A robotics club runs pushing contests and beginners' workshops. It needs a small four-wheel-drive robot car that members can program, drive from a phone, repair with hand tools and fit with their own attachments. Two cars meet on a flat, dry indoor floor of smooth boards. Each tries to get beneath the other and shove it away, so collisions, jammed wheels and dust are normal. Beginners should be able to see some of the motor wiring without opening the car.

The club owns a stock of 18650 lithium-ion cells (18.4 x 65 mm, 3.7 V, 2.6 Ah) and charges them on the bench. The car must take these cells and release them without tools.

The maker is a small robotics workshop with printers, a lathe, a mill, a router and an electronics bench. It has outside suppliers for sheet work, machining, moulding, castings, circuit boards, model parts and standard components.

| Subject | Target or limit |
|---|---|
| Volume | 50 a year |
| Size, ready to run | at most 230 x 230 x 90 mm high |
| Mass with cells | at most 1.25 kg |
| Speed on the level | at least 0.4 m/s until the cells are spent |
| Push on clean, dry boards | at least 7 N |
| Turning | on the spot, within a 300 mm circle |
| Opponent | get under an edge 1 mm above the floor; bear 10 N riding on the front |
| Supply | 11.1 V nominal, 2 h at 11 W |
| Cell protection | shut down before the average falls below 3.0 V a cell |
| Jammed wheel | the motor that drives it is cut off whatever the program does |
| Stop | one press from above cuts all motors |
| Programming | by USB-C, with the body closed |
| Attachments | at least 8 holes for M3 screws |

**Design reasoning**

## What the contest asks of the wheels

I plan for 1.1 kg, or 10.8 N. With a tyre friction of 0.85, the car can push 0.85 x 10.8 = 9.2 N before it slips. On 68 mm wheels that is 9.2 / 4 x 0.034 = 0.078 N m a wheel.

For the front I take the push of four stalled motors, 4 x 0.36 / 0.034 = 42 N. The tyres slip long before that, so it is an upper limit for a steady push. Collisions may load it harder and are to be tested: each car brings 1.1 x 0.6² / 2 = 0.2 J. The other case is the 10 N opponent riding on the front.

## Layout

| Choice | Taken | Alternative | Why it loses |
|---|---|---|---|
| Drive | one gearmotor a wheel | one a side, with a belt | 9.2 x 0.034 / 2 = 0.16 N m a motor, against 0.09 running |
| Turning | the two sides run against each other | steered front wheels | at 35° lock, 91 / tan 35° = 130 mm to the rear axle's middle, plus 104 to the rear outer tyre: a circle of at least 468 mm |
| Cells | on the deck | inside the body | they would lie under a screwed lid and fill the 66 mm bay that the board needs |
| Front | 29 mm ramp | 67 mm ramp, up to the length limit | 1 mm under the rear wheels lowers the lip by 1.1 mm instead of 0.7 |

The wheelbase is 91 mm and the track 179 mm. This short, wide stance makes turning easy. Scrubbing takes about 0.85 x 10.8 x 0.0455 = 0.42 N m about the middle, which is 0.42 / 0.179 / 2 x 0.034 = 0.04 N m a wheel.

The body is an upturned tub, 163 x 139 x 50 mm, 5 mm off the floor. Its side walls carry the motors and its deck carries the board and cells. The lid below carries nothing, so it comes off without unplugging anything.

## Four identical wheel drives

Each is a bought 25 mm gearmotor, 34:1, with 170 rpm at 12 V. It gives π x 0.068 x 170 / 60 = 0.6 m/s. A 100 rpm version would give only 0.36 m/s.

| Per wheel | Needed | Available |
|---|---|---|
| Plain push | 0.078 N m | 0.09 running, 0.36 stalled |
| Front wheel, opponent on the ramp | 0.85 x (5.4 + 2.2) / 2 x 0.034 = 0.11 N m, if half the car's weight and 2.2 N of the opponent rest on the front tyres | above the running figure, so for short pushes |

The gearbox's own bushes carry the wheel, whose middle is 23 mm from the gearbox face. A gripped wheel at stall loads the 4 mm shaft with about 11 N: 11 x 23 / 6.2 mm³ = 41 MPa in bending, with 360 / 12.4 mm³ = 29 MPa of shear from the torque, which steel bears easily.

The gearbox sits 1 mm deep in the wall, on two M3 screws. At 0.3 N m each pulls about 0.3 / (0.2 x 0.003) = 500 N. A steel plate outside spreads this over the plastic. Inside, a cable tie draws the motor can into a saddle under the deck.

A brass coupler joins the D shaft to a bought model-car wheel with a 12 mm hexagon socket.

## Getting under the opponent

The ramp rises from the lip to 20 mm at 34°. The lip has a 0.45 mm land and is set on a 0.2 mm feeler, so its top is 0.65 mm above the floor. Tyres and prints vary, so the wedge moves 1 mm up or down on upright slots in the front wall. Its four screws are tightened from inside, with a long key through holes in the rear wall. The lip can therefore be set with the car finished and standing on its wheels.

The stalled push acts 4.6 mm below the body's lower edge, and the screws sit 7.5 mm above that edge: 42 x 4.6 / 7.5 = 26 N over four screws. The opponent, at the middle of the ramp, adds 10 x 14.5 / 7.5 = 19 N. Both are small against the 4 x 500 = 2000 N of fresh clamping force; what creep in the printed wall and wedge leaves of it has to be tested.

## Cells, board and leads

Three cells in series give 11.1 V and 11.1 x 2.6 = 28.9 Wh. A bought open holder lets them snap out by hand. It sits in a cradle on a bracket over the rear deck.

One board hangs under the deck on four screws and three plain rests. It carries a motor bridge for each wheel, a radio microcontroller and a 3.3 V converter that shuts down at 9.6 V. A resetting fuse in series with each motor holds 0.3 A and trips by 0.6 A; a stalled motor draws 0.65 to 0.9 A. Driving from a phone still needs a program for the radio, and then a test.

A 5 A fuse sits in the red battery lead, close to the holder, and is tied to a post under the deck. Motor leads are 0.35 mm² and supply leads 0.75 mm². All end in keyed plugs at the board, and none crosses a moving joint.

The board reaches under the deck's window, with soldered pins at the edge. A screw dropped through could short them and start a fire, so a clear 2 mm pane on four screws closes the window. Open slots in the battery bracket would let screws in too. It has only a 4.6 mm hole for each battery lead: beside the lead that leaves 4.6 - 1.7 = 2.9 mm, too little for an M3 screw. The four 6.5 mm holes in the rear wall still let in screws and dust, so they need plugs, which aren't in the model yet.

A program that locks out USB is cleared with the boot and reset buttons on the board. Behind a plain floor cover they could be reached only with the floor off, so two guides in the cover lead a 2.5 mm plastic rod to them. The buttons' tips lie 33.9 - 5 = 28.9 mm above the cover's underside. The guides end 3 mm short of them, so that a knock on the floor presses neither.

## Making fifty a year

Fifty a year doesn't justify moulds, so the plastic pieces are printed, all but the flat pane. PETG stands knocks and warm motors better than PLA.

| Piece | Material | Process | What it asks of the shape |
|---|---|---|---|
| Shell | PETG | filament printing, deck down | posts and saddles rise from the deck |
| Floor cover | PETG | filament printing, flat | two guides stand upright on a plain plate |
| Battery bracket | PETG | filament printing, plate down | cradle stands upright |
| Wedge | PETG | filament printing, ramp down | one flat ramp face |
| Window pane | clear PETG sheet, 2 mm | routing | flat outline |
| Motor plates, clamp strip | stainless steel 304, 1.5 mm | laser cutting, tumbling | flat outlines |
| Hex couplers | brass C360 | sawn from hexagon bar, turned, drilled, tapped | hexagon left as bar |
| Control board | FR4 | etched, placed, soldered | two layers |

Motors, wheels, holder, switch, USB socket, connectors, buttons, inserts and screws are bought; the cells come from the club's stock.

## Assembly and service

1. Melt in the inserts, then hang the wedge loosely on its screws and strip.
2. Lay in the motors from below, push them outward, then screw and tie them.
3. Fit switch, USB socket and board, then the couplers.
4. Thread the holder's leads through the battery bracket, then crimp on fuse and contacts. Fit bracket and pane, plug in all leads and close the floor.
5. Fit wheels and cells, set the lip and tighten the wedge.

To change a motor, the wheel and coupler come off first, because the wheel covers the motor screws and the coupler can't pass through the wall. Hand tools do all this, with a soldering iron for the new motor's leads.

## Check against the brief

| Target | Verdict |
|---|---|
| 50 a year | met: no piece needs its own mould or die |
| Size | met: 192 x 208 x 80 mm |
| Mass | to be tested: about 1.1 kg estimated with sparse infill, which has to be fixed; solid prints would miss, at about 0.48 + 0.8 = 1.28 kg |
| Speed | to be tested: 0.6 x 9.6 / 12 = 0.48 m/s unloaded at cut-off |
| Push | to be tested: 9 N if friction reaches 0.85 |
| Turning | to be tested: sweeps about 260 mm if it turns about the middle of the wheels, so that point may wander by 20 mm |
| Under a 1 mm edge | to be tested: 0.65 mm when set at rest, but the soft tyres may let the nose rise in a push |
| 10 N on the front | to be tested: 19 N over four screws |
| 11.1 V, 2 h at 11 W | voltage met; time to be tested: 28.9 / 11 = 2.6 h before the cut-off's share |
| Cell protection | to be tested: 9.6 V is 3.2 V a cell on average |
| Jammed wheel | missed at a third of full power: 0.9 / 3 = 0.3 A, which the fuse holds; at full power to be tested: the fuse trips below stall current |
| Stop | met: one rocker cuts the motor supply |
| USB-C | met: through the rear wall; after a program that locks out USB, rods through the floor cover first press boot and reset |
| Attachments | met: 20 spare holes, 10 of them on the open front deck |
| Cells out by hand | met: the holder is open above, and only its ears, clips and contact springs hold them |
| Wiring in view | met for the front motors, through a 34 x 30 mm window with a clear pane |

I accept these weak spots, save where something must change:

- **Lip:** an opponent on the ramp presses it to the floor, and it takes 10 x 50.5 / 65 = 7.8 N of the 10 N. Little of that weight helps the tyres grip. A raised board joint will also catch the lip; the club has still to be asked whether its floor has any.
- **Front motor fuses:** in that push the front motors draw about 0.3 A, right at the fuses' holding limit. They may cut out, so fuses that hold more must go in together with the jam cut-off.
- **Cells:** nothing guards or balances single cells, so they must be of one make and charge. After the cut-off a small current still flows until the main switch is off. Beside two full cells a weak one can fall to 9.6 - 8.4 = 1.2 V and may burn when recharged, so a protection circuit wired to every cell must disconnect the pack, and reconnect it without a charger once charged cells are in. It needs two more leads, each fused at the holder. This guard is missed: its circuit, its place and the way the leads join the holder's links have to be worked out.
- **Window pane:** with its screw heads it stands 2 + 2.4 = 4.4 mm above the deck, so an attachment that spans it needs 5 mm spacers.
- **Stop rocker:** it is small and stands only about 2 mm above the bracket. A larger one must replace it before release.
- **Recovery buttons:** they take two plastic rods, one to hold boot and one to tap reset; a metal one could short the board, which the pack still feeds. So the main switch goes off and the cells come out first; USB then feeds the logic.
- **Straight running:** the program reads no encoders, so it depends on matched motors.
- **Jammed wheel:** a circuit outside the program must cut any driven motor that doesn't turn after a short starting time. It needs a rotation sensor on each motor, for which room has to be found, and the circuit itself has to be worked out.

The model that follows has neither the protection of single cells nor the jam cut-off yet. Please don't release it before both are in, the stop rocker is replaced and the rear wall's holes have their plugs.

design.py (build123d, millimetres) builds the pieces and their assembly, and ends with product, the parts list, where each made piece names the folder of its shop programs. Its other words: bodies: what moves as one, the first standing still; joins: how the copies of a body hold; joints: a tree, each at 0 in the pose drawn; holds_by: the pair that keeps a setting, or hand, or load; flexible: thin and springy; rolls: how it runs on the floor; cables: drawn only; order: each copy with the way it comes from, and how far; show: about six seconds of the product at work; along: threaded on before the wire is fixed; in_place: wound, tied or threaded where it sits; yearly: how many are made in a year; spec: the ratings, loads, sizes and flows of such a product; drives: what moves each axis. Part 1 of 2:

FILE: design.py
"""Brick Bot 4X v2, a four-wheel-drive pushing robot. x points forward, y to its left, z up from the floor."""
import math

from build123d import *


# Axes
AXLE_X = 45.5  # half the wheelbase
TRACK = 179
TYRE_D = 68
AXLE_Z = TYRE_D / 2
WHEELS = {"front right": (1, -1, 18), "front left": (1, 1, 15), "rear left": (-1, 1, 0), "rear right": (-1, -1, 12)}  # end, side, angle of the spokes

# Fastenings, M3 but for the holder's
SCREW_D = 3
CLEAR_D = 3.4
SINK_D = 6.8  # countersink for ISO 10642
SUNK_HEAD_D = 6.72
PAN_D, PAN_H = 5.6, 2.4  # ISO 7045
DOME_D, DOME_H = 5.7, 1.65  # ISO 7380
NYLON_D, NYLON_PITCH, NYLON_HEAD_D, NYLON_HEAD_H = 2.5, 0.45, 4.7, 1.5  # DIN 965 M2.5
WEDGE_SCREW, LONG_SCREW, SHORT_SCREW, SET_SCREW = 10, 8, 6, 4
INSERT_D, SMALL_INSERT_D, INSERT_L = 4, 3.5, 4  # heat-set inserts
INSERT_HOLE = 6  # depth of a blind insert hole
BOSS_D = 9
PLAY = 0.3  # a side, at printed faces
EDGE = 0.3  # chamfer on edges that lie on the print bed
LEAD_IN = 0.5

# Shell
BODY_L, BODY_W, BODY_H, BODY_R = 163, 139, 50, 20
BODY_Z = 5  # ground clearance
DECK = 5
DECK_Z = BODY_Z + BODY_H
WALL = 4
WINDOW_L, WINDOW_W, WINDOW_R, WINDOW_X = 34, 30, 2, 41
PANE_L, PANE_W, PANE_T, PANE_EDGE = 41, 48, 2, 4.5  # clear pane on the deck, over the window
PANE_SCREWS = [(WINDOW_X + i * (PANE_L / 2 - PANE_EDGE), j * (PANE_W / 2 - PANE_EDGE)) for i in (1, -1) for j in (1, -1)]
HATCH_L, HATCH_W, HATCH_Y = 41, 18, 38  # opening in the left of the deck, for the battery leads
MOUNT_PITCH_X, MOUNT_PITCH_Y, MOUNT_Y = 30, 10, 57.5  # four holes over each motor
NOSE_HOLE_X, NOSE_HOLE_Y = 65.5, 24
FLANK_HOLE_X, FLANK_HOLE_Y = 11, 57
DECK_HOLES = [(end * x, side * y) for end in (1, -1) for side in (1, -1) for x, y in [
    *[(AXLE_X + i * MOUNT_PITCH_X / 2, MOUNT_Y + j * MOUNT_PITCH_Y / 2) for i in (1, -1) for j in (1, -1)],
    (NOSE_HOLE_X, NOSE_HOLE_Y), (FLANK_HOLE_X, FLANK_HOLE_Y)]]
BRACKET_SCREWS = [(x, side * y) for side in (-1, 1) for x, y in [
    (FLANK_HOLE_X, FLANK_HOLE_Y), (-AXLE_X - MOUNT_PITCH_X / 2, MOUNT_Y - MOUNT_PITCH_Y / 2)]]
SPARE_HOLES = [hole for hole in DECK_HOLES if hole not in BRACKET_SCREWS]
MOTOR_RECESS = 1  # pilot for the gearbox
SADDLE_L, SADDLE_T, SADDLE_Y, SADDLE_DROP = 22, 7, 26, 7  # rib that each motor can is tied into; it ends SADDLE_DROP above the axis
SADDLE_WEB, SADDLE_R = 1.6, 2  # between the can and the tie's tunnel, and the tunnel's rounded ends
PANEL = 1.6  # wall that the switch and the USB socket snap into

# Steel plates that spread the pull of the motor screws and the wedge screws over the printed walls
SHEET, SHEET_R = 1.5, 3
MOTOR_PLATE_L, MOTOR_PLATE_W, MOTOR_PLATE_BORE = 27, 16, 9.5
STRIP_L, STRIP_W = 93, 7

# Floor cover
FLOOR = 3
REBATE = 2
SKIRT = WALL - REBATE  # wall left round the floor cover
FLOOR_CLEAR_D = 3.8  # coarse, for holes far apart in two prints
FLOOR_SCREWS = [(end * 70.5, side * 58.5) for end in (1, -1) for side in (1, -1)]

# Wedge
WEDGE_W, LIP_W, WEDGE_L = 189, 130, 29
WEDGE_TOP, WEDGE_HEEL = 20, 4  # heights of the back's edges above the floor
LIP_Z = 0.2  # the lip is set down on a feeler of this thickness, with the robot on its wheels
LIP_T = 0.45
FOOT_L, FOOT_ROOT_Z, FOOT_TIP_Z = 11, 8, 5.5  # feet that reach back round the shell's front corners, and the heights of their tops
RAMP = math.degrees(math.atan2(WEDGE_TOP - LIP_Z - LIP_T, WEDGE_L))
WEDGE_SCREW_Z, WEDGE_SCREW_PITCH, WEDGE_SCREWS = 12.5, 28, 4
WEDGE_SCREW_Y = [(k - (WEDGE_SCREWS - 1) / 2) * WEDGE_SCREW_PITCH for k in range(WEDGE_SCREWS)]
WEDGE_TRAVEL = 1  # up and down, in the front wall's slots
WEDGE_HOLE = 5.5  # depth of its insert holes
ACCESS_D = 6.5  # holes in the rear wall that pass each wedge screw and a straight 200 mm key
KEY_L, KEY_W, KEY_H = 16, 8, 1.6  # tapered key that locates the wedge sideways

# Battery bracket
PLATE, PLATE_FRONT = 3, 20
CRADLE_L, CRADLE_W, CRADLE_H, CRADLE_WALL = 70, 84, 11.4, 4
CRADLE_X = PLATE_FRONT - CRADLE_L / 2
CRADLE_PAD, CRADLE_R = 2, 1
CRADLE_GAP = 43  # between the corner blocks
SLIT_W, SLIT_PITCH = 3.5, 23.5

# Holder for three 18650 cells
CELL_D, CELL_L, CELL_PITCH = 18.4, 65, 19.8
CAP_D, CAP_H = 6.6, 1.2  # plus pole
SLEEVE_D, SLEEVE_T = 13.5, 0.2  # where the sleeve ends on each face
HOLDER_L, HOLDER_W, HOLDER_H, HOLDER_R = 75, 61, 19, 5
HOLDER_END, HOLDER_FLOOR = 1.5, 1.8
HOLDER_SIDE_H = 13
EAR_FROM, EAR_TO, EAR_ANGLE, EAR_R = 9, 31, 40, 2.5  # ears that curve over the outer cells
CLIP_L, CLIP_W, CLIP_H = 14, 8, 13.2
CELL_WAY = 8  # the outer cells snap in at this slant, between ear and clip
EYELET_D, EYELET_RECESS_D, EYELET_RECESS = 3, 6.5, 0.6
END_SLIT_X, END_SLIT_W, END_SLIT_H = 10.5, 1.4, 8.5
LEAD_HOLE_D, LEAD_HOLE_X, LEAD_HOLE_Z = 2, (7, 13), 4.3
CONTACT_T, CONTACT_D, BUTTON_H = 0.4, 10, 0.8
SPRING_WIRE, SPRING_R, SPRING_TIP_R, SPRING_TURNS = 0.8, 4, 2.5, 3  # 4.7 N/mm
SPRING_FREE = 8  # a cell presses it down by 2.6, with 12 N: 27 times the cell's weight
SPRING_FITTED = HOLDER_L - 2 * (HOLDER_END + CONTACT_T) - BUTTON_H - CELL_L
HOLDER_SCREWS = [(20, -18), (-20, 18)]  # under the outer cells
HOLDER_HOLE_D, HOLDER_SINK_D = 3.2, 5.8
HOLDER_SUNK = (HOLDER_SINK_D - NYLON_D) / 2 - NYLON_HEAD_H  # the screws' heads lie below the floor
HOLDER_Z = DECK_Z + PLATE + CRADLE_PAD
CELL_Z = HOLDER_FLOOR + CELL_D / 2
CELLS = [(-CELL_PITCH, 1), (0, -1), (CELL_PITCH, 1)]  # place, and the side to which the plus pole points
CELL_PLUS_Y = HOLDER_L / 2 - HOLDER_END - CONTACT_T - BUTTON_H

# Gearmotor of the 25 mm class (25GA-370)
GEARBOX_D, GEARBOX_L = 25, 21
CAN_D, CAN_L, END_CAP_L = 24.4, 28.5, 2.5
MOTOR_L = GEARBOX_L + CAN_L + END_CAP_L
MOTOR_BOSS_D, MOTOR_BOSS_L = 7, 2.5
MOTOR_PITCH, MOTOR_THREAD_L = 17, 4.5  # two M3 holes in its face
SHAFT_D, SHAFT_L, SHAFT_FLAT, FLAT_L, JOURNAL_L = 4, 12.5, 3.5, 8, 10  # D shaft
SHAFT_PLAY = 0.02
TAG_R, TAG_W, TAG_T, TAG_L = 9, 2.4, 0.5, 3  # solder tags
MOTOR_Y = BODY_W / 2 - WALL + MOTOR_RECESS  # gearbox face

# Coupler from the 4 mm D shaft to the 12 mm wheel hexagon
HEX_AF, HEX_L = 12, 8
COUPLER_D, COUPLER_L, COUPLER_BORE_L = 11, 18, 8
NECK_D, NECK_L = 8, 2.5  # runs between the heads of the motor screws
SET_SCREW_Z = 5
COUPLER_CHAMFER = 0.5
COUPLER_Y = MOTOR_Y + SHAFT_L - COUPLER_BORE_L

# Wheel, 1/10 model car; z runs outward from its middle
RIM_D, RIM_W, RIM_BORE, BEAD_D, FLANGE = 52.5, 26, 45, 48, 1.5
SPOKES, SPOKE_W, SPOKE_KNEE_R, SPOKE_EDGE_R = 12, 2.1, 3, 0.5
WEB_R, WEB_Z, WEB_NOTCH_R = 7, 4.6, 0.7  # the spokes blend into each other inside this radius
SPOKE = [(23, 11.8), (14.3, 11.2), (5, 3.7), (5, 0.5), (8, 0.5), (15.5, 7.6), (23, 8)]  # radius, z
HUB_D, HUB_FACE_D, HUB_FACE_Z, HUB_SEAT_D, HUB_SEAT_Z = 17, 11, 3.5, 6.8, 2
SOCKET_L = 5
SOCKET_Z = COUPLER_Y + COUPLER_L - TRACK / 2
TYRE_W, TYRE_BULGE_R = 29, 29.5
SIDE_RINGS, SIDE_RING_D = [(28.4, 14.2), (30.2, 14.4)], 0.6  # fine ribs round each sidewall: radius, z
TREAD, TREAD_W, CROWN_W, SHOULDER_DROP = 1, 27, 14, 1.5
CARCASS = 1.5
SHOULDER = (31.5, 14)  # radius, z
PITCHES, TREAD_ANGLE, SIPE_RIM = 24, 3, 0.85
HOOK_BLOCK = [(-1.3, -2.2), (1.3, -2.2), (1.3, 3.7), (3.4, 4.8), (5.4, 4), (6.4, 6.1), (3.4, 7.6), (-1.3, 5.3)]  # round the tyre, z
SHOULDER_BLOCK = [(-4.1, 9.2), (-2.1, 7.8), (0.9, 7.8), (2.9, 9.2), (2.9, 13.2), (0.3, 13.2), (0.3, 10.6), (-1.5, 10.6), (-1.5, 13.2), (-4.1, 13.2)]
BEAD_W = 2.5

# Rocker switch 21 x 15, in the deck behind the holder
SWITCH_L, SWITCH_W, SWITCH_RIM, SWITCH_DEPTH = 21, 15, 2, 12.5
SWITCH_CUT_L, SWITCH_CUT_W, SWITCH_TILT = 19.2, 13, 10
SWITCH_TABS, SWITCH_TAB_W, SWITCH_TAB_T, SWITCH_TAB_L = (0, 7), 4.8, 0.8, 7.5
SWITCH_X, SWITCH_HOLE_L = -NOSE_HOLE_X, SWITCH_CUT_L + 0.2
SWITCH_ROOM = 1  # round its rim in the bracket, and round its snaps under the deck
PUSH_ON_W, PUSH_ON_T, PUSH_ON_L, PUSH_ON_GAP = 7, 3.6, 18, 0.5  # insulated receptacles on its tabs

# Snap-in USB-C socket, sunk upright in the rear wall
USB_L, USB_W, USB_R, USB_RIM, USB_DEPTH = 16, 9, 2, 2, 12
USB_CUT_L, USB_CUT_W = 14, 5.4
USB_MOUTH, USB_TONGUE, USB_BORE = (8.34, 2.56), (6.69, 0.7), 6.2  # USB Type-C receptacle
USB_X, USB_Y, USB_Z = WALL - PANEL - BODY_L / 2, -WEDGE_SCREW_PITCH, 18

# Control board: it hangs under the deck with its parts toward the floor cover, and its x runs rearward. JST XH for motors and USB, JST VH for battery and switch
BOARD_L, BOARD_T, BOARD_R = 58, 1.6, 3
BOARD_FROM, BOARD_TO, BOARD_NOTCH = -40, 51, (-9, 29)  # its ends in y, and the corner that is cut away under the window
BOARD_OUTLINE = [(-BOARD_L / 2, BOARD_FROM), (BOARD_L / 2, BOARD_FROM), (BOARD_L / 2, BOARD_TO), (BOARD_NOTCH[0], BOARD_TO), BOARD_NOTCH, (-BOARD_L / 2, BOARD_NOTCH[1])]
BOARD_Y, BOARD_SEAT = -23, 40.5  # its origin in the robot, and the height of its posts' ends
BOARD_Z = BOARD_SEAT - BOARD_T  # the side that carries the parts
BOARD_HOLE_D, BOARD_EDGE = 3.2, 4.5
BOARD_HOLE_X = BOARD_L / 2 - BOARD_EDGE
BOARD_HOLES = [(BOARD_HOLE_X, BOARD_FROM + BOARD_EDGE), (-BOARD_HOLE_X, BOARD_FROM + BOARD_EDGE), (BOARD_HOLE_X, BOARD_TO - BOARD_EDGE), (-14.5, 22.5)]
BRIDGE_ROW = {1: 10, -1: -5}  # y on the board of the left and the right bridges
MOTOR_SOCKET_X, MOTOR_SOCKET_SHIFT = 24, 0.635  # in line with a bridge's outputs
MOTOR_SOCKETS = [(-end * MOTOR_SOCKET_X, BRIDGE_ROW[side] - end * MOTOR_SOCKET_SHIFT, -end * 90) for end, side, _ in WHEELS.values()]  # x, y, angle
BATTERY_SOCKET, SWITCH_SOCKET, DATA_SOCKET = (5, 46, 0), (19, 35.5, -90), (-MOTOR_SOCKET_X, -24, -90)  # both latches face the board's edge
REST_D, REST_POSTS = 5, [(BOARD_HOLE_X, 2.5), (-BOARD_HOLE_X, 2.5), (BOARD_NOTCH[0] + BOARD_EDGE, BOARD_TO - BOARD_EDGE)]  # plain posts behind the sockets
RECOVERY_BUTTONS = [(5, 23), (-5, 23)]  # boot and reset, between the paths of the wedge screws' key
PRESS_W, PRESS_BODY_H, PRESS_H, PRESS_D = 6, 3.5, 5, 3.5
GUIDE_D, GUIDE_BORE, GUIDE_GAP = 7, 3, 3  # tubes on the floor cover that lead a thin plastic rod to the buttons
GUIDE_TOP = BOARD_Z - PRESS_H - GUIDE_GAP
XH_PITCH, XH_PIN, XH_HOLE, XH_ENDS, XH_W, XH_H, XH_WALL, XH_BASE, XH_OFFSET, XH_PLUG_H = 2.5, 0.64, 1, 2.4, 5.75, 7, 0.8, 2, 0.5, 7.8
VH_PITCH, VH_PIN, VH_HOLE, VH_W, VH_BASE, VH_PIN_H, VH_OFFSET, VH_PLUG_H = 3.96, 1.14, 1.7, 6.8, 3.2, 10.9, 1.4, 13
VH_LATCH_W, VH_LATCH_T, VH_LATCH_H, VH_BARB = 5.4, 1.2, 9.4, 0.6
PIN_TAIL = 3.4  # below the board's top
PIN_GRIP = 0.04  # by which a plug's contact is narrower than its pin

# Leads, cut to length; all are laid and plugged in the open shell, and none is fast to the floor cover
THIN_WIRE, SUPPLY_WIRE, USB_CABLE = 1.3, 1.7, 3  # over the insulation of 0.35 mm2, 0.75 mm2 and four screened cores
BEND = 3.6  # radius, in diameters of the lead
TAG_TURN_Y = 5.5  # a motor's leads turn back onto its can
LEAD_ANGLE, LEAD_SPREAD = -36, 4  # where they lie on the can, below its axis
MOTOR_LANES = [(40, 22), (43, 20)]  # y at which the lead to the nearer and to the farther pin leaves the can, and its height from there
LANE_Z, LANE_TURN_X = 16.5, -33  # height of the supply leads, and where leads from the rear turn toward their plugs
DROP_Y = HATCH_Y + HATCH_W / 4  # the battery leads go down the hatch, clear of the holder
FUSE_D, FUSE_L, FUSE_Z = 4, 16, 56  # wire-ended fuse in its sleeve, and the height of its upper end
ANCHOR_L, ANCHOR_T, ANCHOR_H, ANCHOR_R, ANCHOR_TIE_Z = 12, 7, 13, 1, 43  # post under the deck that fuse and black lead are tied to
ANCHOR_X, ANCHOR_Y = CRADLE_X + sum(LEAD_HOLE_X) / 2, DROP_Y + (SUPPLY_WIRE + ANCHOR_T) / 2
FUSE_X = CRADLE_X + LEAD_HOLE_X[1]
TIE_W, TIE_T, TIE_HEAD = 2.5, 1, (5, 3.6, 4.7)  # cable ties
TIE_BULGE_AT, TIE_BULGE_R, TIE_HEAD_ANGLE = 11.5, 2.3, -140  # where one passes over a motor's leads, and where its head lies

ON_BASE = (Align.CENTER, Align.CENTER, Align.MIN)
UNDER_BASE = (Align.CENTER, Align.CENTER, Align.MAX)


def pins(poles, pitch):
    """The places of a connector's pins along its x."""
    return [((k - (poles - 1) / 2) * pitch, 0) for k in range(poles)]


def pin_places(socket, poles, pitch):
    """The same on the board, for a connector at (x, y, angle)."""
    x, y, angle = socket
    return [(x + u * math.cos(math.radians(angle)), y + u * math.sin(math.radians(angle))) for u, _ in pins(poles, pitch)]


def in_robot(x, y):
    """A place on the board, in the robot's x and y."""
    return -x, BOARD_Y + y


def make_shell():
    """An upturned tub; z = 0 is its lower rim."""
    axle, ceiling = AXLE_Z - BODY_Z, BODY_H - DECK
    with BuildPart() as shell:
        with BuildSketch():
            RectangleRounded(BODY_L, BODY_W, BODY_R)
        extrude(amount=BODY_H)
        with BuildSketch():
            RectangleRounded(BODY_L - 2 * WALL, BODY_W - 2 * WALL, BODY_R - WALL)
        extrude(amount=ceiling, mode=Mode.SUBTRACT)

        # Pillars and rebate for the floor cover
        with Locations(*FLOOR_SCREWS):
            Cylinder(BOSS_D / 2, ceiling, align=ON_BASE)
        with BuildSketch():
            RectangleRounded(BODY_L - 2 * SKIRT, BODY_W - 2 * SKIRT, BODY_R - SKIRT)
        extrude(amount=FLOOR, mode=Mode.SUBTRACT)
        chamfer(shell.faces().sort_by(Axis.Z)[0].inner_wires()[0].edges(), LEAD_IN)
        with Locations(*[(x, y, FLOOR) for x, y in FLOOR_SCREWS]):
            Cylinder(INSERT_D / 2, INSERT_HOLE, align=ON_BASE, mode=Mode.SUBTRACT)

        # Window, hatch and holes in the deck
        with BuildSketch(Plane.XY.offset(ceiling)):
            with Locations((WINDOW_X, 0)):
                RectangleRounded(WINDOW_L, WINDOW_W, WINDOW_R)
            with Locations((CRADLE_X, HATCH_Y)):
                RectangleRounded(HATCH_L, HATCH_W, WINDOW_R)
        extrude(amount=DECK, mode=Mode.SUBTRACT)
        chamfer(shell.faces().sort_by(Axis.Z)[-1].edges(), EDGE)
        with BuildSketch(Plane.XY.offset(ceiling)):
            with Locations(*SPARE_HOLES):
                Circle(CLEAR_D / 2)
            with Locations(*BRACKET_SCREWS, *PANE_SCREWS):
                Circle(INSERT_D / 2)
        extrude(amount=DECK, mode=Mode.SUBTRACT)

        # Closed cut-out for the main switch
        with Locations((SWITCH_X, 0, ceiling)):
            Box(SWITCH_W + 2 * SWITCH_ROOM, SWITCH_L + 2 * SWITCH_ROOM, DECK - PANEL, align=ON_BASE, mode=Mode.SUBTRACT)
            Box(SWITCH_CUT_W, SWITCH_HOLE_L, DECK, align=ON_BASE, mode=Mode.SUBTRACT)

        # Motor seats: a saddle with a tunnel for the tie, pilot recess, boss hole and plain screw holes
        with Locations(*[(end * AXLE_X, side * SADDLE_Y, axle + SADDLE_DROP) for end, side, _ in WHEELS.values()]):
            Box(SADDLE_L, SADDLE_T, ceiling - axle - SADDLE_DROP, align=ON_BASE)
        with BuildSketch(Plane.XZ.offset(SADDLE_Y), Plane.XZ.offset(-SADDLE_Y)):
            with Locations((AXLE_X, axle), (-AXLE_X, axle)):
                Rectangle(SADDLE_L, 2 * (ceiling - axle))
                RectangleRounded(SADDLE_L, CAN_D + 2 * SADDLE_WEB, SADDLE_R, mode=Mode.SUBTRACT)
        extrude(amount=TIE_W / 2 + PLAY, both=True, mode=Mode.SUBTRACT)
        for end, side, _ in WHEELS.values():
            with Locations(Location((end * AXLE_X, side * MOTOR_Y, axle), (-side * 90, 0, 0))):
                Cylinder(CAN_D / 2, MOTOR_L, align=UNDER_BASE, mode=Mode.SUBTRACT)
                Cylinder(GEARBOX_D / 2 + PLAY, MOTOR_RECESS, align=UNDER_BASE, mode=Mode.SUBTRACT)
                Cylinder(MOTOR_BOSS_D / 2 + PLAY, WALL, align=ON_BASE, mode=Mode.SUBTRACT)
                with GridLocations(MOTOR_PITCH, 0, 2, 1):
                    Cylinder(CLEAR_D / 2, WALL, align=ON_BASE, mode=Mode.SUBTRACT)

        # Key and upright slots for the wedge, and the access holes in line with them
        nose = Plane((BODY_L / 2, 0, WEDGE_SCREW_Z - BODY_Z), x_dir=(0, 1, 0), z_dir=(1, 0, 0))
        with BuildSketch(nose):
            Rectangle(KEY_L, KEY_W)
        extrude(amount=KEY_H, taper=45)
        with BuildSketch(nose):
            with Locations(*[(y, 0) for y in WEDGE_SCREW_Y]):
                SlotCenterToCenter(2 * WEDGE_TRAVEL, CLEAR_D, rotation=90)
        extrude(amount=-WALL, mode=Mode.SUBTRACT)
        with BuildSketch(nose.offset(-BODY_L)):
            with Locations(*[(y, 0) for y in WEDGE_SCREW_Y]):
                Circle(ACCESS_D / 2)
        extrude(amount=WALL, mode=Mode.SUBTRACT)

        # Recess and cut-out for the USB socket
        port = Plane((USB_X, USB_Y, USB_Z - BODY_Z), x_dir=(0, 0, 1), z_dir=(1, 0, 0))
        with BuildSketch(port):
            RectangleRounded(USB_L + 2 * LEAD_IN, USB_W + 2 * LEAD_IN, USB_R + LEAD_IN)
        extrude(amount=PANEL - WALL, mode=Mode.SUBTRACT)
        with BuildSketch(port):
            Rectangle(USB_CUT_L, USB_CUT_W)
        extrude(amount=PANEL, mode=Mode.SUBTRACT)

        # Posts for the board
        seat = BOARD_SEAT - BODY_Z
        with Locations(*[(*in_robot(*hole), seat) for hole in BOARD_HOLES]):
            Cylinder(BOSS_D / 2, ceiling - seat, align=ON_BASE)
            Cylinder(INSERT_D / 2, INSERT_HOLE, align=ON_BASE, mode=Mode.SUBTRACT)
        with Locations(*[(*in_robot(*post), seat) for post in REST_POSTS]):
            Cylinder(REST_D / 2, ceiling - seat, align=ON_BASE)

        # Anchor for the battery leads: it leans in under the left hatch, and has a groove for the fuse
        with BuildSketch(Plane.XY.offset(ceiling)):
            with Locations((ANCHOR_X, ANCHOR_Y)):
                RectangleRounded(ANCHOR_L, ANCHOR_T, ANCHOR_R)
            with Locations((FUSE_X, DROP_Y)):
                Circle(FUSE_D / 2, mode=Mode.SUBTRACT)
        extrude(amount=-ANCHOR_H)
        with BuildSketch(Plane.YZ.offset(ANCHOR_X)):
            Polygon((DROP_Y, ceiling), (DROP_Y, ceiling - HATCH_W / 4), (DROP_Y + HATCH_W / 4, ceiling), align=None)
        extrude(amount=ANCHOR_L / 2, both=True, mode=Mode.SUBTRACT)
    return shell.part


def make_floor_cover():
    """A lid that closes the shell from below, with two guides to the board's buttons; z = 0 is its underside."""
    inset = SKIRT + PLAY
    with BuildPart() as floor:
        with BuildSketch():
            RectangleRounded(BODY_L - 2 * inset, BODY_W - 2 * inset, BODY_R - inset)
        extrude(amount=FLOOR)
        chamfer(floor.edges().group_by(Axis.Z)[0] + floor.edges().group_by(Axis.Z)[-1], EDGE)
        with Locations(*[Location((x, y, 0), (180, 0, 0)) for x, y in FLOOR_SCREWS]):
            CounterSinkHole(FLOOR_CLEAR_D / 2, SINK_D / 2, FLOOR, 90)

        # Guides to the recovery buttons
        with Locations(*[in_robot(x, y) for x, y in RECOVERY_BUTTONS]):
            Cylinder(GUIDE_D / 2, GUIDE_TOP - BODY_Z, align=ON_BASE)
            Cylinder(GUIDE_BORE / 2, GUIDE_TOP - BODY_Z, align=ON_BASE, mode=Mode.SUBTRACT)
    return floor.part


def make_window_pane():
    """Clear sheet that keeps loose metal and dust out of the window; z = 0 is its underside."""
    with BuildPart() as pane:
        with BuildSketch():
            RectangleRounded(PANE_L, PANE_W, SHEET_R)
            with GridLocations(PANE_L - 2 * PANE_EDGE, PANE_W - 2 * PANE_EDGE, 2, 2):
                Circle(CLEAR_D / 2, mode=Mode.SUBTRACT)
        extrude(amount=PANE_T)
    return pane.part


def make_motor_plate():
    """Clamps the side wall flat against a gearbox's face"""
    with BuildPart() as plate:
        with BuildSketch():
            RectangleRounded(MOTOR_PLATE_L, MOTOR_PLATE_W, SHEET_R)
            Circle(MOTOR_PLATE_BORE / 2, mode=Mode.SUBTRACT)
            with GridLocations(MOTOR_PITCH, 0, 2, 1):
                Circle(CLEAR_D / 2, mode=Mode.SUBTRACT)
        extrude(amount=SHEET)
    return plate.part


def make_clamp_strip():
    """Lies over the front wall's slots, under the heads of the wedge screws"""
    with BuildPart() as strip:
        with BuildSketch():
            RectangleRounded(STRIP_L, STRIP_W, SHEET_R)
            with Locations(*[(y, 0) for y in WEDGE_SCREW_Y]):
                Circle(CLEAR_D / 2, mode=Mode.SUBTRACT)
        extrude(amount=SHEET)
    return strip.part


def make_wedge():
    """Its ramp lies on z = 0 and runs down to the lip along x."""
    ground = Rot(0, -RAMP, 0) * Pos(0, 0, -WEDGE_TOP)  # the floor, under the wedge's back
    with BuildPart() as wedge:
        with BuildSketch(Plane(ground * Plane.XZ.location)):
            Polygon((0, WEDGE_HEEL), (WEDGE_L, LIP_Z), (WEDGE_L, LIP_Z + LIP_T), (0, WEDGE_TOP), align=None)
        extrude(amount=WEDGE_W / 2, both=True)
        with BuildSketch(Plane(ground)):
            Polygon((0, -WEDGE_W / 2), (WEDGE_L, -LIP_W / 2), (WEDGE_L, LIP_W / 2), (0, WEDGE_W / 2), align=None)
        extrude(amount=WEDGE_TOP, mode=Mode.INTERSECT)
        chamfer(wedge.edges().sort_by(SortBy.LENGTH)[-2:].sort_by(Axis.Z)[-1], EDGE)

        # Feet, as wide as the shell and cut clear of its corners
        with BuildSketch(Plane(ground * Plane.XZ.location)):
            Polygon((-FOOT_L, WEDGE_HEEL), (0, WEDGE_HEEL), (0, FOOT_ROOT_Z), (-FOOT_L, FOOT_TIP_Z), align=None)
        extrude(amount=BODY_W / 2, both=True)
        with BuildSketch(Plane(ground)):
            with Locations((-BODY_L / 2, 0)):
                RectangleRounded(BODY_L, BODY_W + 2 * PLAY, BODY_R - 2 * PLAY)
        extrude(amount=WEDGE_TOP, mode=Mode.SUBTRACT)

        # Pocket for the shell's key, and insert holes
        back = Plane(ground * Pos(0, 0, WEDGE_SCREW_Z) * Plane.YZ.location)
        with BuildSketch(back):
            Rectangle(KEY_L + 2 * PLAY, KEY_W + 2 * WEDGE_TRAVEL)
        extrude(amount=KEY_H + PLAY, taper=45, mode=Mode.SUBTRACT)
        with BuildSketch(back):
            with Locations(*[(y, 0) for y in WEDGE_SCREW_Y]):
                Circle(INSERT_D / 2)
        extrude(amount=WEDGE_HOLE, mode=Mode.SUBTRACT)
    return wedge.part


def make_battery_bracket():
    """A plate over the rear deck with a cradle for the cell holder; z = 0 is its underside."""
    inner_l, inner_w = CRADLE_L - 2 * CRADLE_WALL, CRADLE_W - 2 * CRADLE_WALL
    with BuildPart() as bracket:
        with BuildSketch():
            RectangleRounded(BODY_L, BODY_W, BODY_R)
            split(bisect_by=Plane.YZ.offset(PLATE_FRONT), keep=Keep.BOTTOM)
        extrude(amount=PLATE)
        chamfer(bracket.edges().group_by(Axis.Z)[0], EDGE)

        # Cradle: corner blocks and two tabs on each long side, round a raised pad
        with Locations((CRADLE_X, 0, PLATE)):
            Box(inner_l, inner_w, CRADLE_PAD, align=ON_BASE)
        with BuildSketch(Plane.XY.offset(PLATE)) as cradle:
            with Locations((CRADLE_X, 0)):
                Rectangle(CRADLE_L, CRADLE_W)
                Rectangle(inner_l, inner_w, mode=Mode.SUBTRACT)
                Rectangle(CRADLE_GAP, CRADLE_W, mode=Mode.SUBTRACT)
                with GridLocations(0, SLIT_PITCH, 1, 3):
                    Rectangle(CRADLE_L, SLIT_W, mode=Mode.SUBTRACT)
            fillet([v for v in cradle.vertices() if abs(v.X - CRADLE_X) > (inner_l + CRADLE_WALL) / 2 or abs(v.Y) > (inner_w + CRADLE_WALL) / 2], CRADLE_R)
        extrude(amount=CRADLE_H)
        chamfer(bracket.edges().group_by(Axis.Z)[-1], LEAD_IN)

        # A hole for each battery lead, too small for an M3 screw to drop past it, and the deck's holes carried through
        with BuildSketch():
            with Locations(*[(CRADLE_X + x, DROP_Y) for x in LEAD_HOLE_X]):
                Circle(FUSE_D / 2 + PLAY)
            with Locations(*[(x, y) for x, y in DECK_HOLES if x < PLATE_FRONT]):
                Circle(CLEAR_D / 2)
        extrude(amount=PLATE, mode=Mode.SUBTRACT)
        with Locations(*[(CRADLE_X + x, y, PLATE + CRADLE_PAD) for x, y in HOLDER_SCREWS]):  # for inserts
            Hole(SMALL_INSERT_D / 2)

        # Opening through which the main switch stands
        with BuildSketch():
            with Locations((SWITCH_X, 0)):
                RectangleRounded(SWITCH_W + 2 * SWITCH_ROOM, SWITCH_L + 2 * SWITCH_ROOM, WINDOW_R)
        extrude(amount=PLATE, mode=Mode.SUBTRACT)
    return bracket.part


def make_hex_coupler():
    """z = 0 is the end towards the motor"""
    corner, c = HEX_AF / math.sqrt(3), COUPLER_CHAMFER
    with BuildPart() as coupler:
        with BuildSketch(Plane.XZ):
            Polygon((SHAFT_D / 2 + c, 0), (NECK_D / 2 - c, 0), (NECK_D / 2, c), (NECK_D / 2, NECK_L), (COUPLER_D / 2, NECK_L),
                    (COUPLER_D / 2, COUPLER_L - HEX_L), (corner + c, COUPLER_L - HEX_L),
                    (corner + c, COUPLER_L - (corner + c - COUPLER_D / 2)), (COUPLER_D / 2, COUPLER_L), (SCREW_D / 2, COUPLER_L), (SCREW_D / 2, COUPLER_BORE_L),
                    (SHAFT_D / 2, COUPLER_BORE_L), (SHAFT_D / 2, c), align=None)
        revolve(axis=Axis.Z)
        with BuildSketch():
            RegularPolygon(HEX_AF / 2, 6, major_radius=False)
        extrude(amount=COUPLER_L, mode=Mode.INTERSECT)
        with BuildSketch(Plane.YZ):  # M3 for the set screw
            with Locations((0, SET_SCREW_Z)):
                Circle(SCREW_D / 2)
        extrude(amount=COUPLER_D, mode=Mode.SUBTRACT)
    return coupler.part


def make_control_board():
    """The bare board"""
    with BuildPart() as board:
        with BuildSketch() as outline:
            Polygon(*BOARD_OUTLINE, align=None)
            fillet(outline.vertices(), BOARD_R)
            with Locations(*BOARD_HOLES):
                Circle(BOARD_HOLE_D / 2, mode=Mode.SUBTRACT)
            with Locations(*[pin for socket in MOTOR_SOCKETS for pin in pin_places(socket, 2, XH_PITCH)], *pin_places(DATA_SOCKET, 4, XH_PITCH)):
                Circle(XH_HOLE / 2, mode=Mode.SUBTRACT)
            with Locations(*pin_places(BATTERY_SOCKET, 2, VH_PITCH), *pin_places(SWITCH_SOCKET, 3, VH_PITCH)):
                Circle(VH_HOLE / 2, mode=Mode.SUBTRACT)
        extrude(amount=BOARD_T)
    return board.part


def make_recovery_button():
    """A push button soldered to the board; z = 0 is the board's top"""
    with BuildPart() as button:
        Box(PRESS_W, PRESS_W, PRESS_BODY_H, align=ON_BASE)
        Cylinder(PRESS_D / 2, PRESS_H, align=ON_BASE)
    return button.part


def make_rim():
    """Twelve spokes that bend down to a deep hub with a 12 mm hexagon socket."""
    half = RIM_W / 2
    with BuildPart() as spoke:
        with BuildSketch(Plane.XZ) as blade:
            Polygon(*SPOKE[::-1], align=None)
            fillet(blade.vertices().sort_by_distance(SPOKE[1])[0], SPOKE_KNEE_R)
        extrude(amount=SPOKE_W / 2, both=True)
        crest = spoke.faces().filter_by(lambda face: face.normal_at().Z > 0.5)
        fillet(crest.edges().filter_by(lambda edge: abs(edge.center().Y) > SPOKE_W / 4), SPOKE_EDGE_R)
    with BuildPart() as web:
        with BuildSketch(Plane.XZ):
            Polygon((SPOKE[3][0], 1), (WEB_R, 1), (WEB_R, WEB_Z), (SPOKE[3][0], HUB_FACE_Z - SPOKE_EDGE_R), align=None)
        revolve(axis=Axis.Z)
        with PolarLocations(WEB_R, SPOKES, 180 / SPOKES):
            Cylinder(WEB_NOTCH_R, RIM_W, mode=Mode.SUBTRACT)
    with BuildPart() as rim:
        with BuildSketch(Plane.XZ):
            Polygon((RIM_BORE / 2, -half), (RIM_D / 2, -half), (RIM_D / 2, FLANGE - half), (BEAD_D / 2, FLANGE - half),
                    (BEAD_D / 2, half - FLANGE), (RIM_D / 2, half - FLANGE), (RIM_D / 2, half), (RIM_BORE / 2, half), align=None)
        revolve(axis=Axis.Z)
        fillet(rim.edges().group_by(Axis.Z)[0] + rim.edges().group_by(Axis.Z)[-1], 0.6)
        with BuildSketch(Plane.XZ):
            Polygon((0, SOCKET_Z - SOCKET_L), (HUB_D / 2, SOCKET_Z - SOCKET_L), (HUB_D / 2, 1), (HUB_FACE_D / 2, HUB_FACE_Z), (0, HUB_FACE_Z), align=None)
        revolve(axis=Axis.Z)
        with PolarLocations(0, SPOKES):
            add(spoke.part)
        add(web.part)
        with Locations((0, 0, HUB_FACE_Z)):
            CounterBoreHole(CLEAR_D / 2, HUB_SEAT_D / 2, HUB_FACE_Z - HUB_SEAT_Z)
        with BuildSketch(Plane.XY.offset(SOCKET_Z)):
            RegularPolygon(HEX_AF / 2 + 0.05, 6, major_radius=False)
        extrude(amount=-SOCKET_L, mode=Mode.SUBTRACT)
    return rim.part


def make_tyre():
    """A hollow carcass; each pitch of its tread has two hooked blocks and two shoulder blocks, all siped."""
    top, half, bead = TYRE_D / 2, RIM_W / 2, RIM_W / 2 - FLANGE
    root, inside = top - TREAD, top - TREAD - CARCASS
    with BuildPart() as band:  # the blocks are cut from this ring
        with BuildSketch(Plane.XZ):
            with BuildLine():
                Line((top, 0), (top, CROWN_W / 2))
                TangentArc((top, CROWN_W / 2), (top - SHOULDER_DROP, TREAD_W / 2), tangent=(0, 1))
                Polyline((top - SHOULDER_DROP, TREAD_W / 2), (inside - 1, TREAD_W / 2), (root - TREAD / 2, bead - 1), (root - TREAD / 2, 0))
                mirror(about=Plane.XZ)
            make_face()
        revolve(axis=Axis.Z)
    with BuildPart() as half_pitch:
        for block in (HOOK_BLOCK, SHOULDER_BLOCK):
            with BuildSketch(Plane.YZ.offset(BEAD_D / 2)):
                outline = Polygon(*block, align=None)
                add(offset(outline, -SIPE_RIM, kind=Kind.INTERSECTION, mode=Mode.PRIVATE), mode=Mode.SUBTRACT)
            extrude(amount=top)
        add(band.part.rotate(Axis.Z, 180), mode=Mode.INTERSECT)
    with BuildPart() as tyre:
        with BuildSketch(Plane.XZ):
            with BuildLine():
                Polyline((root, 0), (root, bead - 2), SHOULDER)
                ThreePointArc(SHOULDER, (TYRE_BULGE_R, TYRE_W / 2), (RIM_D / 2, half - 0.2))
                Polyline((RIM_D / 2, half - 0.2), (RIM_D / 2, bead), (BEAD_D / 2, bead), (BEAD_D / 2, bead - BEAD_W), (inside, bead - BEAD_W), (inside, 0))
                mirror(about=Plane.XZ)
            make_face()
            with Locations(*[(r, side * z) for r, z in SIDE_RINGS for side in (1, -1)]):
                Circle(SIDE_RING_D / 2)
        revolve(axis=Axis.Z)
        with Locations(*[Rot(0, 0, TREAD_ANGLE + k * 180 / PITCHES) * Rot(k % 2 * 180, 0, 0) for k in range(2 * PITCHES)]):
            add(half_pitch.part)
    return tyre.part


def make_tyre_liner():
    """The foam ring inside the tyre"""
    with BuildPart() as liner:
        with BuildSketch():
            Circle(TYRE_D / 2 - TREAD - CARCASS)
            Circle(BEAD_D / 2, mode=Mode.SUBTRACT)
        extrude(amount=RIM_W / 2 - FLANGE - BEAD_W, both=True)
    return liner.part


def make_gearmotor_case():
    """Gearbox, motor can and solder tags; z = 0 is the face, and the shaft points to +z."""
    with BuildPart() as case:
        Cylinder(GEARBOX_D / 2, GEARBOX_L, align=UNDER_BASE)
        chamfer(case.edges().filter_by(GeomType.CIRCLE), 0.3)
        with Locations((0, 0, -GEARBOX_L)):
            Cylinder(CAN_D / 2, CAN_L, align=UNDER_BASE)
        Cylinder(MOTOR_BOSS_D / 2, MOTOR_BOSS_L, align=ON_BASE)
        with Locations((0, 0, -GEARBOX_L - CAN_L)):
            with GridLocations(0, 2 * TAG_R, 1, 2):
                Box(TAG_W, TAG_T, END_CAP_L + TAG_L, align=UNDER_BASE)
        with Locations((0, 0, MOTOR_BOSS_L)):
            Hole(SHAFT_D / 2 + SHAFT_PLAY, MOTOR_BOSS_L + JOURNAL_L + 0.1)
        with GridLocations(MOTOR_PITCH, 0, 2, 1):
            Hole(SCREW_D / 2, MOTOR_THREAD_L)
    return case.part


def make_gearmotor_end_cap():
    """The brush carrier with the rear bearing's boss, in the case's coordinates."""
    with BuildPart() as cap:
        with Locations((0, 0, -MOTOR_L)):
            Cylinder(CAN_D / 2, END_CAP_L, align=ON_BASE)
            fillet(cap.edges().sort_by(Axis.Z)[0], 0.8)
            Cylinder(MOTOR_BOSS_D / 2, 1.5, align=UNDER_BASE)
            with GridLocations(0, 2 * TAG_R, 1, 2):
                Box(TAG_W, TAG_T, END_CAP_L, align=ON_BASE, mode=Mode.SUBTRACT)
    return cap.part


def make_gearmotor_shaft():
    """The D shaft, in the case's coordinates"""
    with BuildPart() as shaft:
        with Locations((0, 0, -JOURNAL_L)):
            Cylinder((SHAFT_D - SHAFT_PLAY) / 2, JOURNAL_L + SHAFT_L, align=ON_BASE)
        chamfer(shaft.edges().sort_by(Axis.Z)[-1], 0.3)
        with Locations((SHAFT_FLAT, 0, SHAFT_L)):
            Box(SHAFT_D, SHAFT_D, FLAT_L, align=UNDER_BASE, mode=Mode.SUBTRACT)
    return shaft.part


def holder_ends():
    """The outer faces of the holder's end walls, each the other turned half round."""
    return [Plane((0, -s * HOLDER_L / 2, 0), x_dir=(s, 0, 0), z_dir=(0, -s, 0)) for s in (1, -1)]


def make_cell_holder():
    """An open tray with the cells along y; z = 0 is its underside."""
    inner, outer = CELL_D / 2 + 0.3, HOLDER_W / 2 - CELL_PITCH
    with BuildPart() as ear:
        with BuildSketch(Plane.XZ.offset(EAR_FROM)):
            with Locations((CELL_PITCH, CELL_Z)):
                Circle(outer)
                Circle(inner, mode=Mode.SUBTRACT)
                Polygon((0, 0), (CELL_D, 0), (CELL_D, CELL_D * math.tan(math.radians(EAR_ANGLE))), align=None, mode=Mode.INTERSECT)
        extrude(amount=EAR_TO - EAR_FROM)
        fillet(ear.edges().filter_by(GeomType.LINE).filter_by(lambda e: e.length < EAR_R and e.center().Z > HOLDER_SIDE_H), EAR_R)
        mirror(about=Plane.XZ)
        mirror(about=Plane.YZ)
    with BuildPart() as holder:
        Box(HOLDER_W, HOLDER_L, HOLDER_SIDE_H, align=ON_BASE)
        with Locations((0, 0, HOLDER_FLOOR)):
            Box(2 * (CELL_PITCH + inner), HOLDER_L - 2 * HOLDER_END, HOLDER_H, align=ON_BASE, mode=Mode.SUBTRACT)
        add(ear.part)
        for side in (1, -1):  # clips between the bays
            with BuildSketch(Plane.XZ.offset(side * EAR_FROM)):
                with Locations((-CELL_PITCH / 2, HOLDER_FLOOR), (CELL_PITCH / 2, HOLDER_FLOOR)):
                    Rectangle(CLIP_W, CLIP_H, align=(Align.CENTER, Align.MIN))
                with Locations(*[(x, CELL_Z) for x, _ in CELLS]):
                    Circle(inner, mode=Mode.SUBTRACT)
            extrude(amount=side * CLIP_L)
        for end in holder_ends():
            with BuildSketch(end) as wall:
                Rectangle(HOLDER_W, HOLDER_H, align=(Align.CENTER, Align.MIN))
                fillet(wall.vertices().group_by(Axis.Y)[-1], HOLDER_R)
            extrude(amount=-HOLDER_END)
            with BuildSketch(end):
                with Locations(*[(x, CELL_Z) for x, _ in CELLS]):
                    Circle(EYELET_D / 2)
                with Locations(*[(-x, LEAD_HOLE_Z) for x in LEAD_HOLE_X]):
                    Circle(LEAD_HOLE_D / 2)
                with Locations((END_SLIT_X, CELL_Z)):
                    SlotOverall(END_SLIT_H, END_SLIT_W, rotation=90)
            extrude(amount=-HOLDER_END, mode=Mode.SUBTRACT)
            with BuildSketch(end):
                with Locations(*[(x, CELL_Z) for x, _ in CELLS]):
                    Circle(EYELET_RECESS_D / 2)
            extrude(amount=-EYELET_RECESS, mode=Mode.SUBTRACT)
        with Locations(*[(x, y, HOLDER_FLOOR) for x, y in HOLDER_SCREWS]):
            CounterSinkHole(HOLDER_HOLE_D / 2, HOLDER_SINK_D / 2, HOLDER_FLOOR, 90)
    return holder.part


def make_holder_contacts():
    """Riveted plates, buttons and conical springs, as the cells press them, that join the cells in series; both poles end at the left wall"""
    wall = HOLDER_L / 2 - HOLDER_END
    height = SPRING_FITTED + PLAY - SPRING_WIRE / 2
    with BuildPart() as spring:
        with BuildLine():
            coil = Helix(height / SPRING_TURNS, height, SPRING_R, cone_angle=-math.degrees(math.atan2(SPRING_R - SPRING_TIP_R, height)))
        with BuildSketch(Plane(coil @ 0, z_dir=coil % 0)):
            RegularPolygon(SPRING_WIRE / 2, 6, rotation=10)
        sweep(path=coil, is_frenet=True)
    with BuildPart() as contacts:
        for x, plus in CELLS:
            for side in (1, -1):
                with Locations(Location((x, side * wall, CELL_Z), (side * 90, 0, 0))):
                    Cylinder(CONTACT_D / 2, CONTACT_T, align=ON_BASE)
                    Cylinder(EYELET_D / 2, HOLDER_END - EYELET_RECESS, align=UNDER_BASE)
                    with Locations((0, 0, EYELET_RECESS - HOLDER_END)):
                        Cylinder(EYELET_D / 2 + 0.4, 0.3, align=UNDER_BASE)
                    Cylinder(EYELET_D / 2 - 0.3, HOLDER_END, align=UNDER_BASE, mode=Mode.SUBTRACT)
                    with Locations((0, 0, CONTACT_T)):
                        if side == plus:
                            Cylinder(CAP_D / 2 - 1, BUTTON_H, align=ON_BASE)
                        else:
                            add(spring.part)
        with Locations(*[(-side * CELL_PITCH / 2, side * (wall - CONTACT_T / 2), CELL_Z) for side in (1, -1)]):  # links from cell to cell
            Box(CELL_PITCH - CONTACT_D + 2, CONTACT_T, EYELET_D)

        # The plus tag, and the strip that brings the minus pole along the floor to its tag
        strip_x, low = -HOLDER_W / 2 + 3, HOLDER_FLOOR + CONTACT_T
        with BuildSketch(Plane.XZ.offset(-wall)):
            Polygon((LEAD_HOLE_X[1] + 1, LEAD_HOLE_Z - 1), (CELL_PITCH + 1, LEAD_HOLE_Z - 1), (CELL_PITCH + 1, CELL_Z - 3), (CELL_PITCH - 1, CELL_Z - 3),
                    (CELL_PITCH - 1, LEAD_HOLE_Z + 1), (LEAD_HOLE_X[1] + 1, LEAD_HOLE_Z + 1), align=None)
            Polygon((strip_x - 1, HOLDER_FLOOR), (LEAD_HOLE_X[0] - 1, HOLDER_FLOOR), (LEAD_HOLE_X[0] - 1, LEAD_HOLE_Z + 1), (strip_x - 1, LEAD_HOLE_Z + 1), align=None)
        extrude(amount=CONTACT_T)
        with Locations((strip_x, 0, HOLDER_FLOOR)):
            Box(2, 2 * wall, CONTACT_T, align=ON_BASE)
        with BuildSketch(Plane.XZ.offset(wall)):
            Polygon((strip_x - 1, low), (strip_x + 1, low), (-CELL_PITCH, CELL_Z - 3), (-CELL_PITCH - 2, CELL_Z - 3), align=None)
        extrude(amount=-CONTACT_T)
    return contacts.part


def make_cell():
    """An 18650 cell; z = 0 is its minus end."""
    with BuildPart() as cell:
        Cylinder(CELL_D / 2, CELL_L - CAP_H, align=ON_BASE)
        fillet(cell.edges().filter_by(GeomType.CIRCLE), 0.5)
        with Locations((0, 0, 0), (0, 0, CELL_L - CAP_H)):
            Cylinder(SLEEVE_D / 2, 2 * SLEEVE_T, mode=Mode.SUBTRACT)
        Cylinder(CONTACT_D / 2, SLEEVE_T, align=ON_BASE)
        Cylinder(CAP_D / 2, CELL_L, align=ON_BASE)
    return cell.part


def make_switch_housing():
    """The rim seats on the panel at z = 0"""
    end = SWITCH_CUT_L / 2 - 0.2
    with BuildPart() as housing:
        Box(SWITCH_L, SWITCH_W, SWITCH_RIM, align=ON_BASE)
        fillet(housing.edges().filter_by(Axis.Z), 1)
        chamfer(housing.faces().sort_by(Axis.Z)[-1].edges(), 0.5)
        Box(SWITCH_CUT_L - 0.3, SWITCH_CUT_W - 0.3, SWITCH_DEPTH, align=UNDER_BASE)
        with BuildSketch(Plane.XZ):  # snap wedges at both ends
            Polygon((end, -0.8), (end, -SWITCH_DEPTH * 0.65), (end + 0.75, -2.9), align=None)
            mirror(about=Plane.YZ)
        extrude(amount=SWITCH_CUT_W * 0.22, both=True)
        with Locations((0, 0, -4.6)):  # well for the rocker
            Box(SWITCH_CUT_L - 2.3, SWITCH_CUT_W - 1.7, SWITCH_L, align=ON_BASE, mode=Mode.SUBTRACT)
        with Locations(Location((0, 0, SWITCH_RIM / 2), (90, 0, 0))):
            Cylinder(0.65, SWITCH_CUT_W - 0.8, mode=Mode.SUBTRACT)
        with Locations(*[(x, 0, -SWITCH_DEPTH) for x in SWITCH_TABS]):
            Box(SWITCH_TAB_T, SWITCH_TAB_W, SWITCH_TAB_L, align=UNDER_BASE)
        with Locations(*[Location((x, 0, -SWITCH_DEPTH - SWITCH_TAB_L * 0.6), (0, 90, 0)) for x in SWITCH_TABS]):
            Cylinder(SWITCH_TAB_W / 7, 2, mode=Mode.SUBTRACT)
    return housing.part


def make_switch_rocker():
    """In the housing's coordinates, switched off"""
    r, rise, slope = SWITCH_CUT_L / 2 - 1.3, SWITCH_RIM / 2 + 0.3, math.tan(math.radians(SWITCH_TILT))
    on, off = (Plane(Location((way * 0.55 * r, 0, rise + 0.55 * r * slope), (0, -way * SWITCH_TILT, 0))) for way in (1, -1))
    with BuildPart() as level:
        with BuildSketch(Plane.XZ):
            Circle(r)
            Polygon((0, rise), (-r, rise + r * slope), (-r, -2), (r, -2), (r, rise + r * slope), align=None, mode=Mode.INTERSECT)
        extrude(amount=SWITCH_CUT_W / 2 - 1, both=True)
        Cylinder(0.6, SWITCH_CUT_W - 0.9, rotation=(90, 0, 0))
        with BuildSketch(on):
            Rectangle(r * 0.4, 0.6)
        with BuildSketch(off):
            Circle(r * 0.2)
            Circle(r * 0.2 - 0.5, mode=Mode.SUBTRACT)
        extrude(amount=-0.2, mode=Mode.SUBTRACT)
    with BuildPart() as rocker:
        with Locations(Location((0, 0, SWITCH_RIM / 2), (0, -SWITCH_TILT, 0))):
            add(level.part)
    return rocker.part


def make_push_on_receptacle():
    """Crimped on a lead, with a grip on its insulation; z = 0 is its mouth"""
    with BuildPart() as receptacle:
        Box(PUSH_ON_T, PUSH_ON_W, PUSH_ON_L / 2, align=UNDER_BASE)
        fillet(receptacle.edges().filter_by(Axis.Z), 0.8)
        Cylinder(PUSH_ON_T / 2 - 0.1, PUSH_ON_L, align=UNDER_BASE)
        Box(SWITCH_TAB_T - PIN_GRIP, SWITCH_TAB_W + 0.2, SWITCH_TAB_L, align=UNDER_BASE, mode=Mode.SUBTRACT)
        with Locations((0, 0, -PUSH_ON_L)):
            Cylinder(SUPPLY_WIRE / 2 + 0.1, 1.5, align=ON_BASE, mode=Mode.SUBTRACT)
    return receptacle.part


def make_usb_socket():
    """The rim seats on the panel at z = 0"""
    end = (USB_CUT_L - PLAY) / 2
    with BuildPart() as socket:
        with BuildSketch():
            RectangleRounded(USB_L, USB_W, USB_R)
        extrude(amount=USB_RIM)
        Box(2 * end, USB_CUT_W - PLAY, USB_DEPTH, align=UNDER_BASE)
        with BuildSketch(Plane.XZ):  # barbs at both ends
            Polygon((end, -PANEL - 0.1), (end, -USB_DEPTH * 0.65), (end + 0.75, -PANEL - 0.1), align=None)
            mirror(about=Plane.YZ)
        extrude(amount=USB_CUT_W / 4, both=True)
        with BuildSketch(Plane.XY.offset(USB_RIM)):
            SlotOverall(*USB_MOUTH)
            Rectangle(*USB_TONGUE, mode=Mode.SUBTRACT)
        extrude(amount=-USB_BORE, mode=Mode.SUBTRACT)
    return socket.part


def make_pack_fuse():
    """Crimped into the red lead and shrunk into a sleeve; z = 0 is the end toward the cells"""
    with BuildPart() as fuse:
        Cylinder(FUSE_D / 2, FUSE_L, align=UNDER_BASE)
        chamfer(fuse.edges().filter_by(GeomType.CIRCLE), (FUSE_D - SUPPLY_WIRE) / 3)
    return fuse.part


def drawn_tight(rounds, grow):
    """The outline that lies grow outside a string drawn round circles (x, y, radius), which are listed anticlockwise."""
    pairs = list(zip(rounds, rounds[1:] + rounds[:1]))
    normals = [math.degrees(math.atan2(b[1] - a[1], b[0] - a[0]) - math.acos((a[2] - b[2]) / math.dist(a[:2], b[:2]))) for a, b in pairs]
    with BuildSketch() as outline:
        with BuildLine():
            for k, (a, b) in enumerate(pairs):
                arc = CenterArc(a[:2], a[2] + grow, normals[k - 1], (normals[k] - normals[k - 1]) % 360)
                Line(arc @ 1, Vector(b[:2]) + Vector(b[2] + grow, 0).rotate(Axis.Z, normals[k]))
        make_face()
    return outline.sketch


def cable_tie(rounds, head_angle, head_at):
    """Drawn tight round those circles, with its head head_at from the origin."""
    with BuildPart() as tie:
        with Locations(Rot(0, 0, head_angle - 90) * Pos(0, head_at + TIE_HEAD[1] / 2)):
            Box(*TIE_HEAD)
        extrude(drawn_tight(rounds, TIE_T), TIE_W / 2, both=True)
        extrude(drawn_tight(rounds, 0), TIE_W / 2, both=True, mode=Mode.SUBTRACT)
    return tie.part


def make_cable_tie():
    """Through a saddle's tunnel and round the motor's can and its two leads"""
    can, bulge = (0, 0, CAN_D / 2), Vector(TIE_BULGE_AT, 0).rotate(Axis.Z, LEAD_ANGLE)
    tunnel = [(way * (SADDLE_L / 2 - SADDLE_R), CAN_D / 2 + SADDLE_WEB - SADDLE_R, SADDLE_R) for way in (1, -1)]
    return cable_tie([can, (bulge.X, bulge.Y, TIE_BULGE_R), can, *tunnel], TIE_HEAD_ANGLE, CAN_D / 2)

def make_battery_lead_tie():
    """Round the anchor, the black lead and the fuse"""
    corners = [(x * (ANCHOR_L / 2 - ANCHOR_R), y * (ANCHOR_T / 2 - ANCHOR_R), ANCHOR_R) for x, y in ((1, -1), (1, 1), (-1, 1), (-1, -1))]
    held = [(CRADLE_X + x - ANCHOR_X, DROP_Y - ANCHOR_Y, d / 2) for x, d in zip(LEAD_HOLE_X, (SUPPLY_WIRE, FUSE_D))]
    return cable_tie(corners + held, 90, ANCHOR_T / 2)


def xh_socket(poles):
    """JST B-B-XH-A, with the keyway in its +y wall; z = 0 is the board's top"""
    length, span = poles * XH_PITCH + XH_ENDS, (poles - 1) * XH_PITCH
    with BuildPart() as socket:
        with Locations((0, -XH_OFFSET, 0)):
            Box(length, XH_W, XH_H, align=ON_BASE)
        with Locations((0, -XH_OFFSET, XH_BASE)):
            Box(length - 2 * XH_WALL, XH_W - 2 * XH_WALL, XH_H, align=ON_BASE, mode=Mode.SUBTRACT)
            with Locations((0, XH_W / 2, 0)):
                Box(span + 0.2, XH_W, XH_H, align=ON_BASE, mode=Mode.SUBTRACT)
        with Locations(*[(x, y, -PIN_TAIL) for x, y in pins(poles, XH_PITCH)]):
            Box(XH_PIN, XH_PIN, PIN_TAIL + XH_H - 0.5, align=ON_BASE)
    return socket.part


def xh_plug(poles):
    """JST XHP, in its socket's coordinates"""
    length, span = poles * XH_PITCH + XH_ENDS, (poles - 1) * XH_PITCH
    with BuildPart() as plug:
        with Locations((0, -XH_OFFSET, XH_BASE)):
            Box(length - 2 * XH_WALL - 0.1, XH_W - 2 * XH_WALL - 0.1, XH_PLUG_H, align=ON_BASE)
            with Locations((0, XH_W / 2 - XH_WALL, 0)):
                Box(span, 2 * XH_WALL, XH_PLUG_H, align=ON_BASE)
        with Locations((0, -XH_OFFSET, XH_BASE + XH_PLUG_H)):  # finger grip
            Box(length, XH_W - 2 * XH_WALL - 0.1, XH_WALL, align=UNDER_BASE)
        with Locations(*pins(poles, XH_PITCH)):
            Box(XH_PIN - PIN_GRIP, XH_PIN - PIN_GRIP, XH_H, align=ON_BASE, mode=Mode.SUBTRACT)
        with Locations(*[(x, y, XH_BASE + XH_PLUG_H) for x, y in pins(poles, XH_PITCH)]):
            Hole(THIN_WIRE / 2 + 0.1, 1.5)
    return plug.part


def make_motor_socket():
    return xh_socket(2)


def make_motor_plug():
    return xh_plug(2)


def make_data_socket():
    return xh_socket(4)


def make_data_plug():
    return xh_plug(4)


def vh_socket(poles):
    """JST B-P-VH: pins in a wafer, with a latch wall that keys the plug; z = 0 is the board's top"""
    with BuildPart() as socket:
        with Locations((0, -VH_OFFSET, 0)):
            Box(poles * VH_PITCH, VH_W, VH_BASE, align=ON_BASE)
        with BuildSketch(Plane.YZ):  # the wall, with the catch on its outside
            with Locations((VH_W / 2 - VH_OFFSET + VH_LATCH_T, VH_LATCH_H)):
                Polygon((0, 0), (-VH_LATCH_T, 0), (-VH_LATCH_T, -VH_LATCH_H), (0, -VH_LATCH_H), (0, -2), (VH_BARB, -2), align=None)
        extrude(amount=VH_LATCH_W / 2, both=True)
        with Locations(*[(x, y, -PIN_TAIL) for x, y in pins(poles, VH_PITCH)]):
            Box(VH_PIN, VH_PIN, PIN_TAIL + VH_PIN_H, align=ON_BASE)
    return socket.part


def vh_plug(poles):
    """JST VHR, in its socket's coordinates"""
    with BuildPart() as plug:
        with Locations((0, -VH_OFFSET, VH_BASE)):
            Box(poles * VH_PITCH, VH_W - 0.2, VH_PLUG_H, align=ON_BASE)
        chamfer(plug.edges().group_by(Axis.Z)[-1], 0.4)
        with BuildSketch(Plane.YZ):  # thumb latch: it rocks on a web, and hooks under the catch
            with Locations((VH_W / 2 - VH_OFFSET + VH_LATCH_T + VH_BARB + 0.1, VH_LATCH_H)):
                Polygon((0, -3.5), (VH_LATCH_T, -3.5), (VH_LATCH_T, 6), (0, 6), (0, 3), (-3, 3), (-3, 2), (0, 2), (0, -2.1), (-VH_BARB, -2.1), align=None)
        extrude(amount=VH_LATCH_W / 2, both=True)
        with Locations(*pins(poles, VH_PITCH)):
            Box(VH_PIN - PIN_GRIP, VH_PIN - PIN_GRIP, VH_PIN_H + 0.5, align=ON_BASE, mode=Mode.SUBTRACT)
        with Locations(*[(x, y, VH_BASE + VH_PLUG_H) for x, y in pins(poles, VH_PITCH)]):
            Hole(SUPPLY_WIRE / 2 + 0.1, 1.5)
    return plug.part


def make_battery_socket():
    return vh_socket(2)


def make_battery_plug():
    return vh_plug(2)


def make_switch_socket():
    return vh_socket(3)


def make_switch_plug():
    return vh_plug(3)
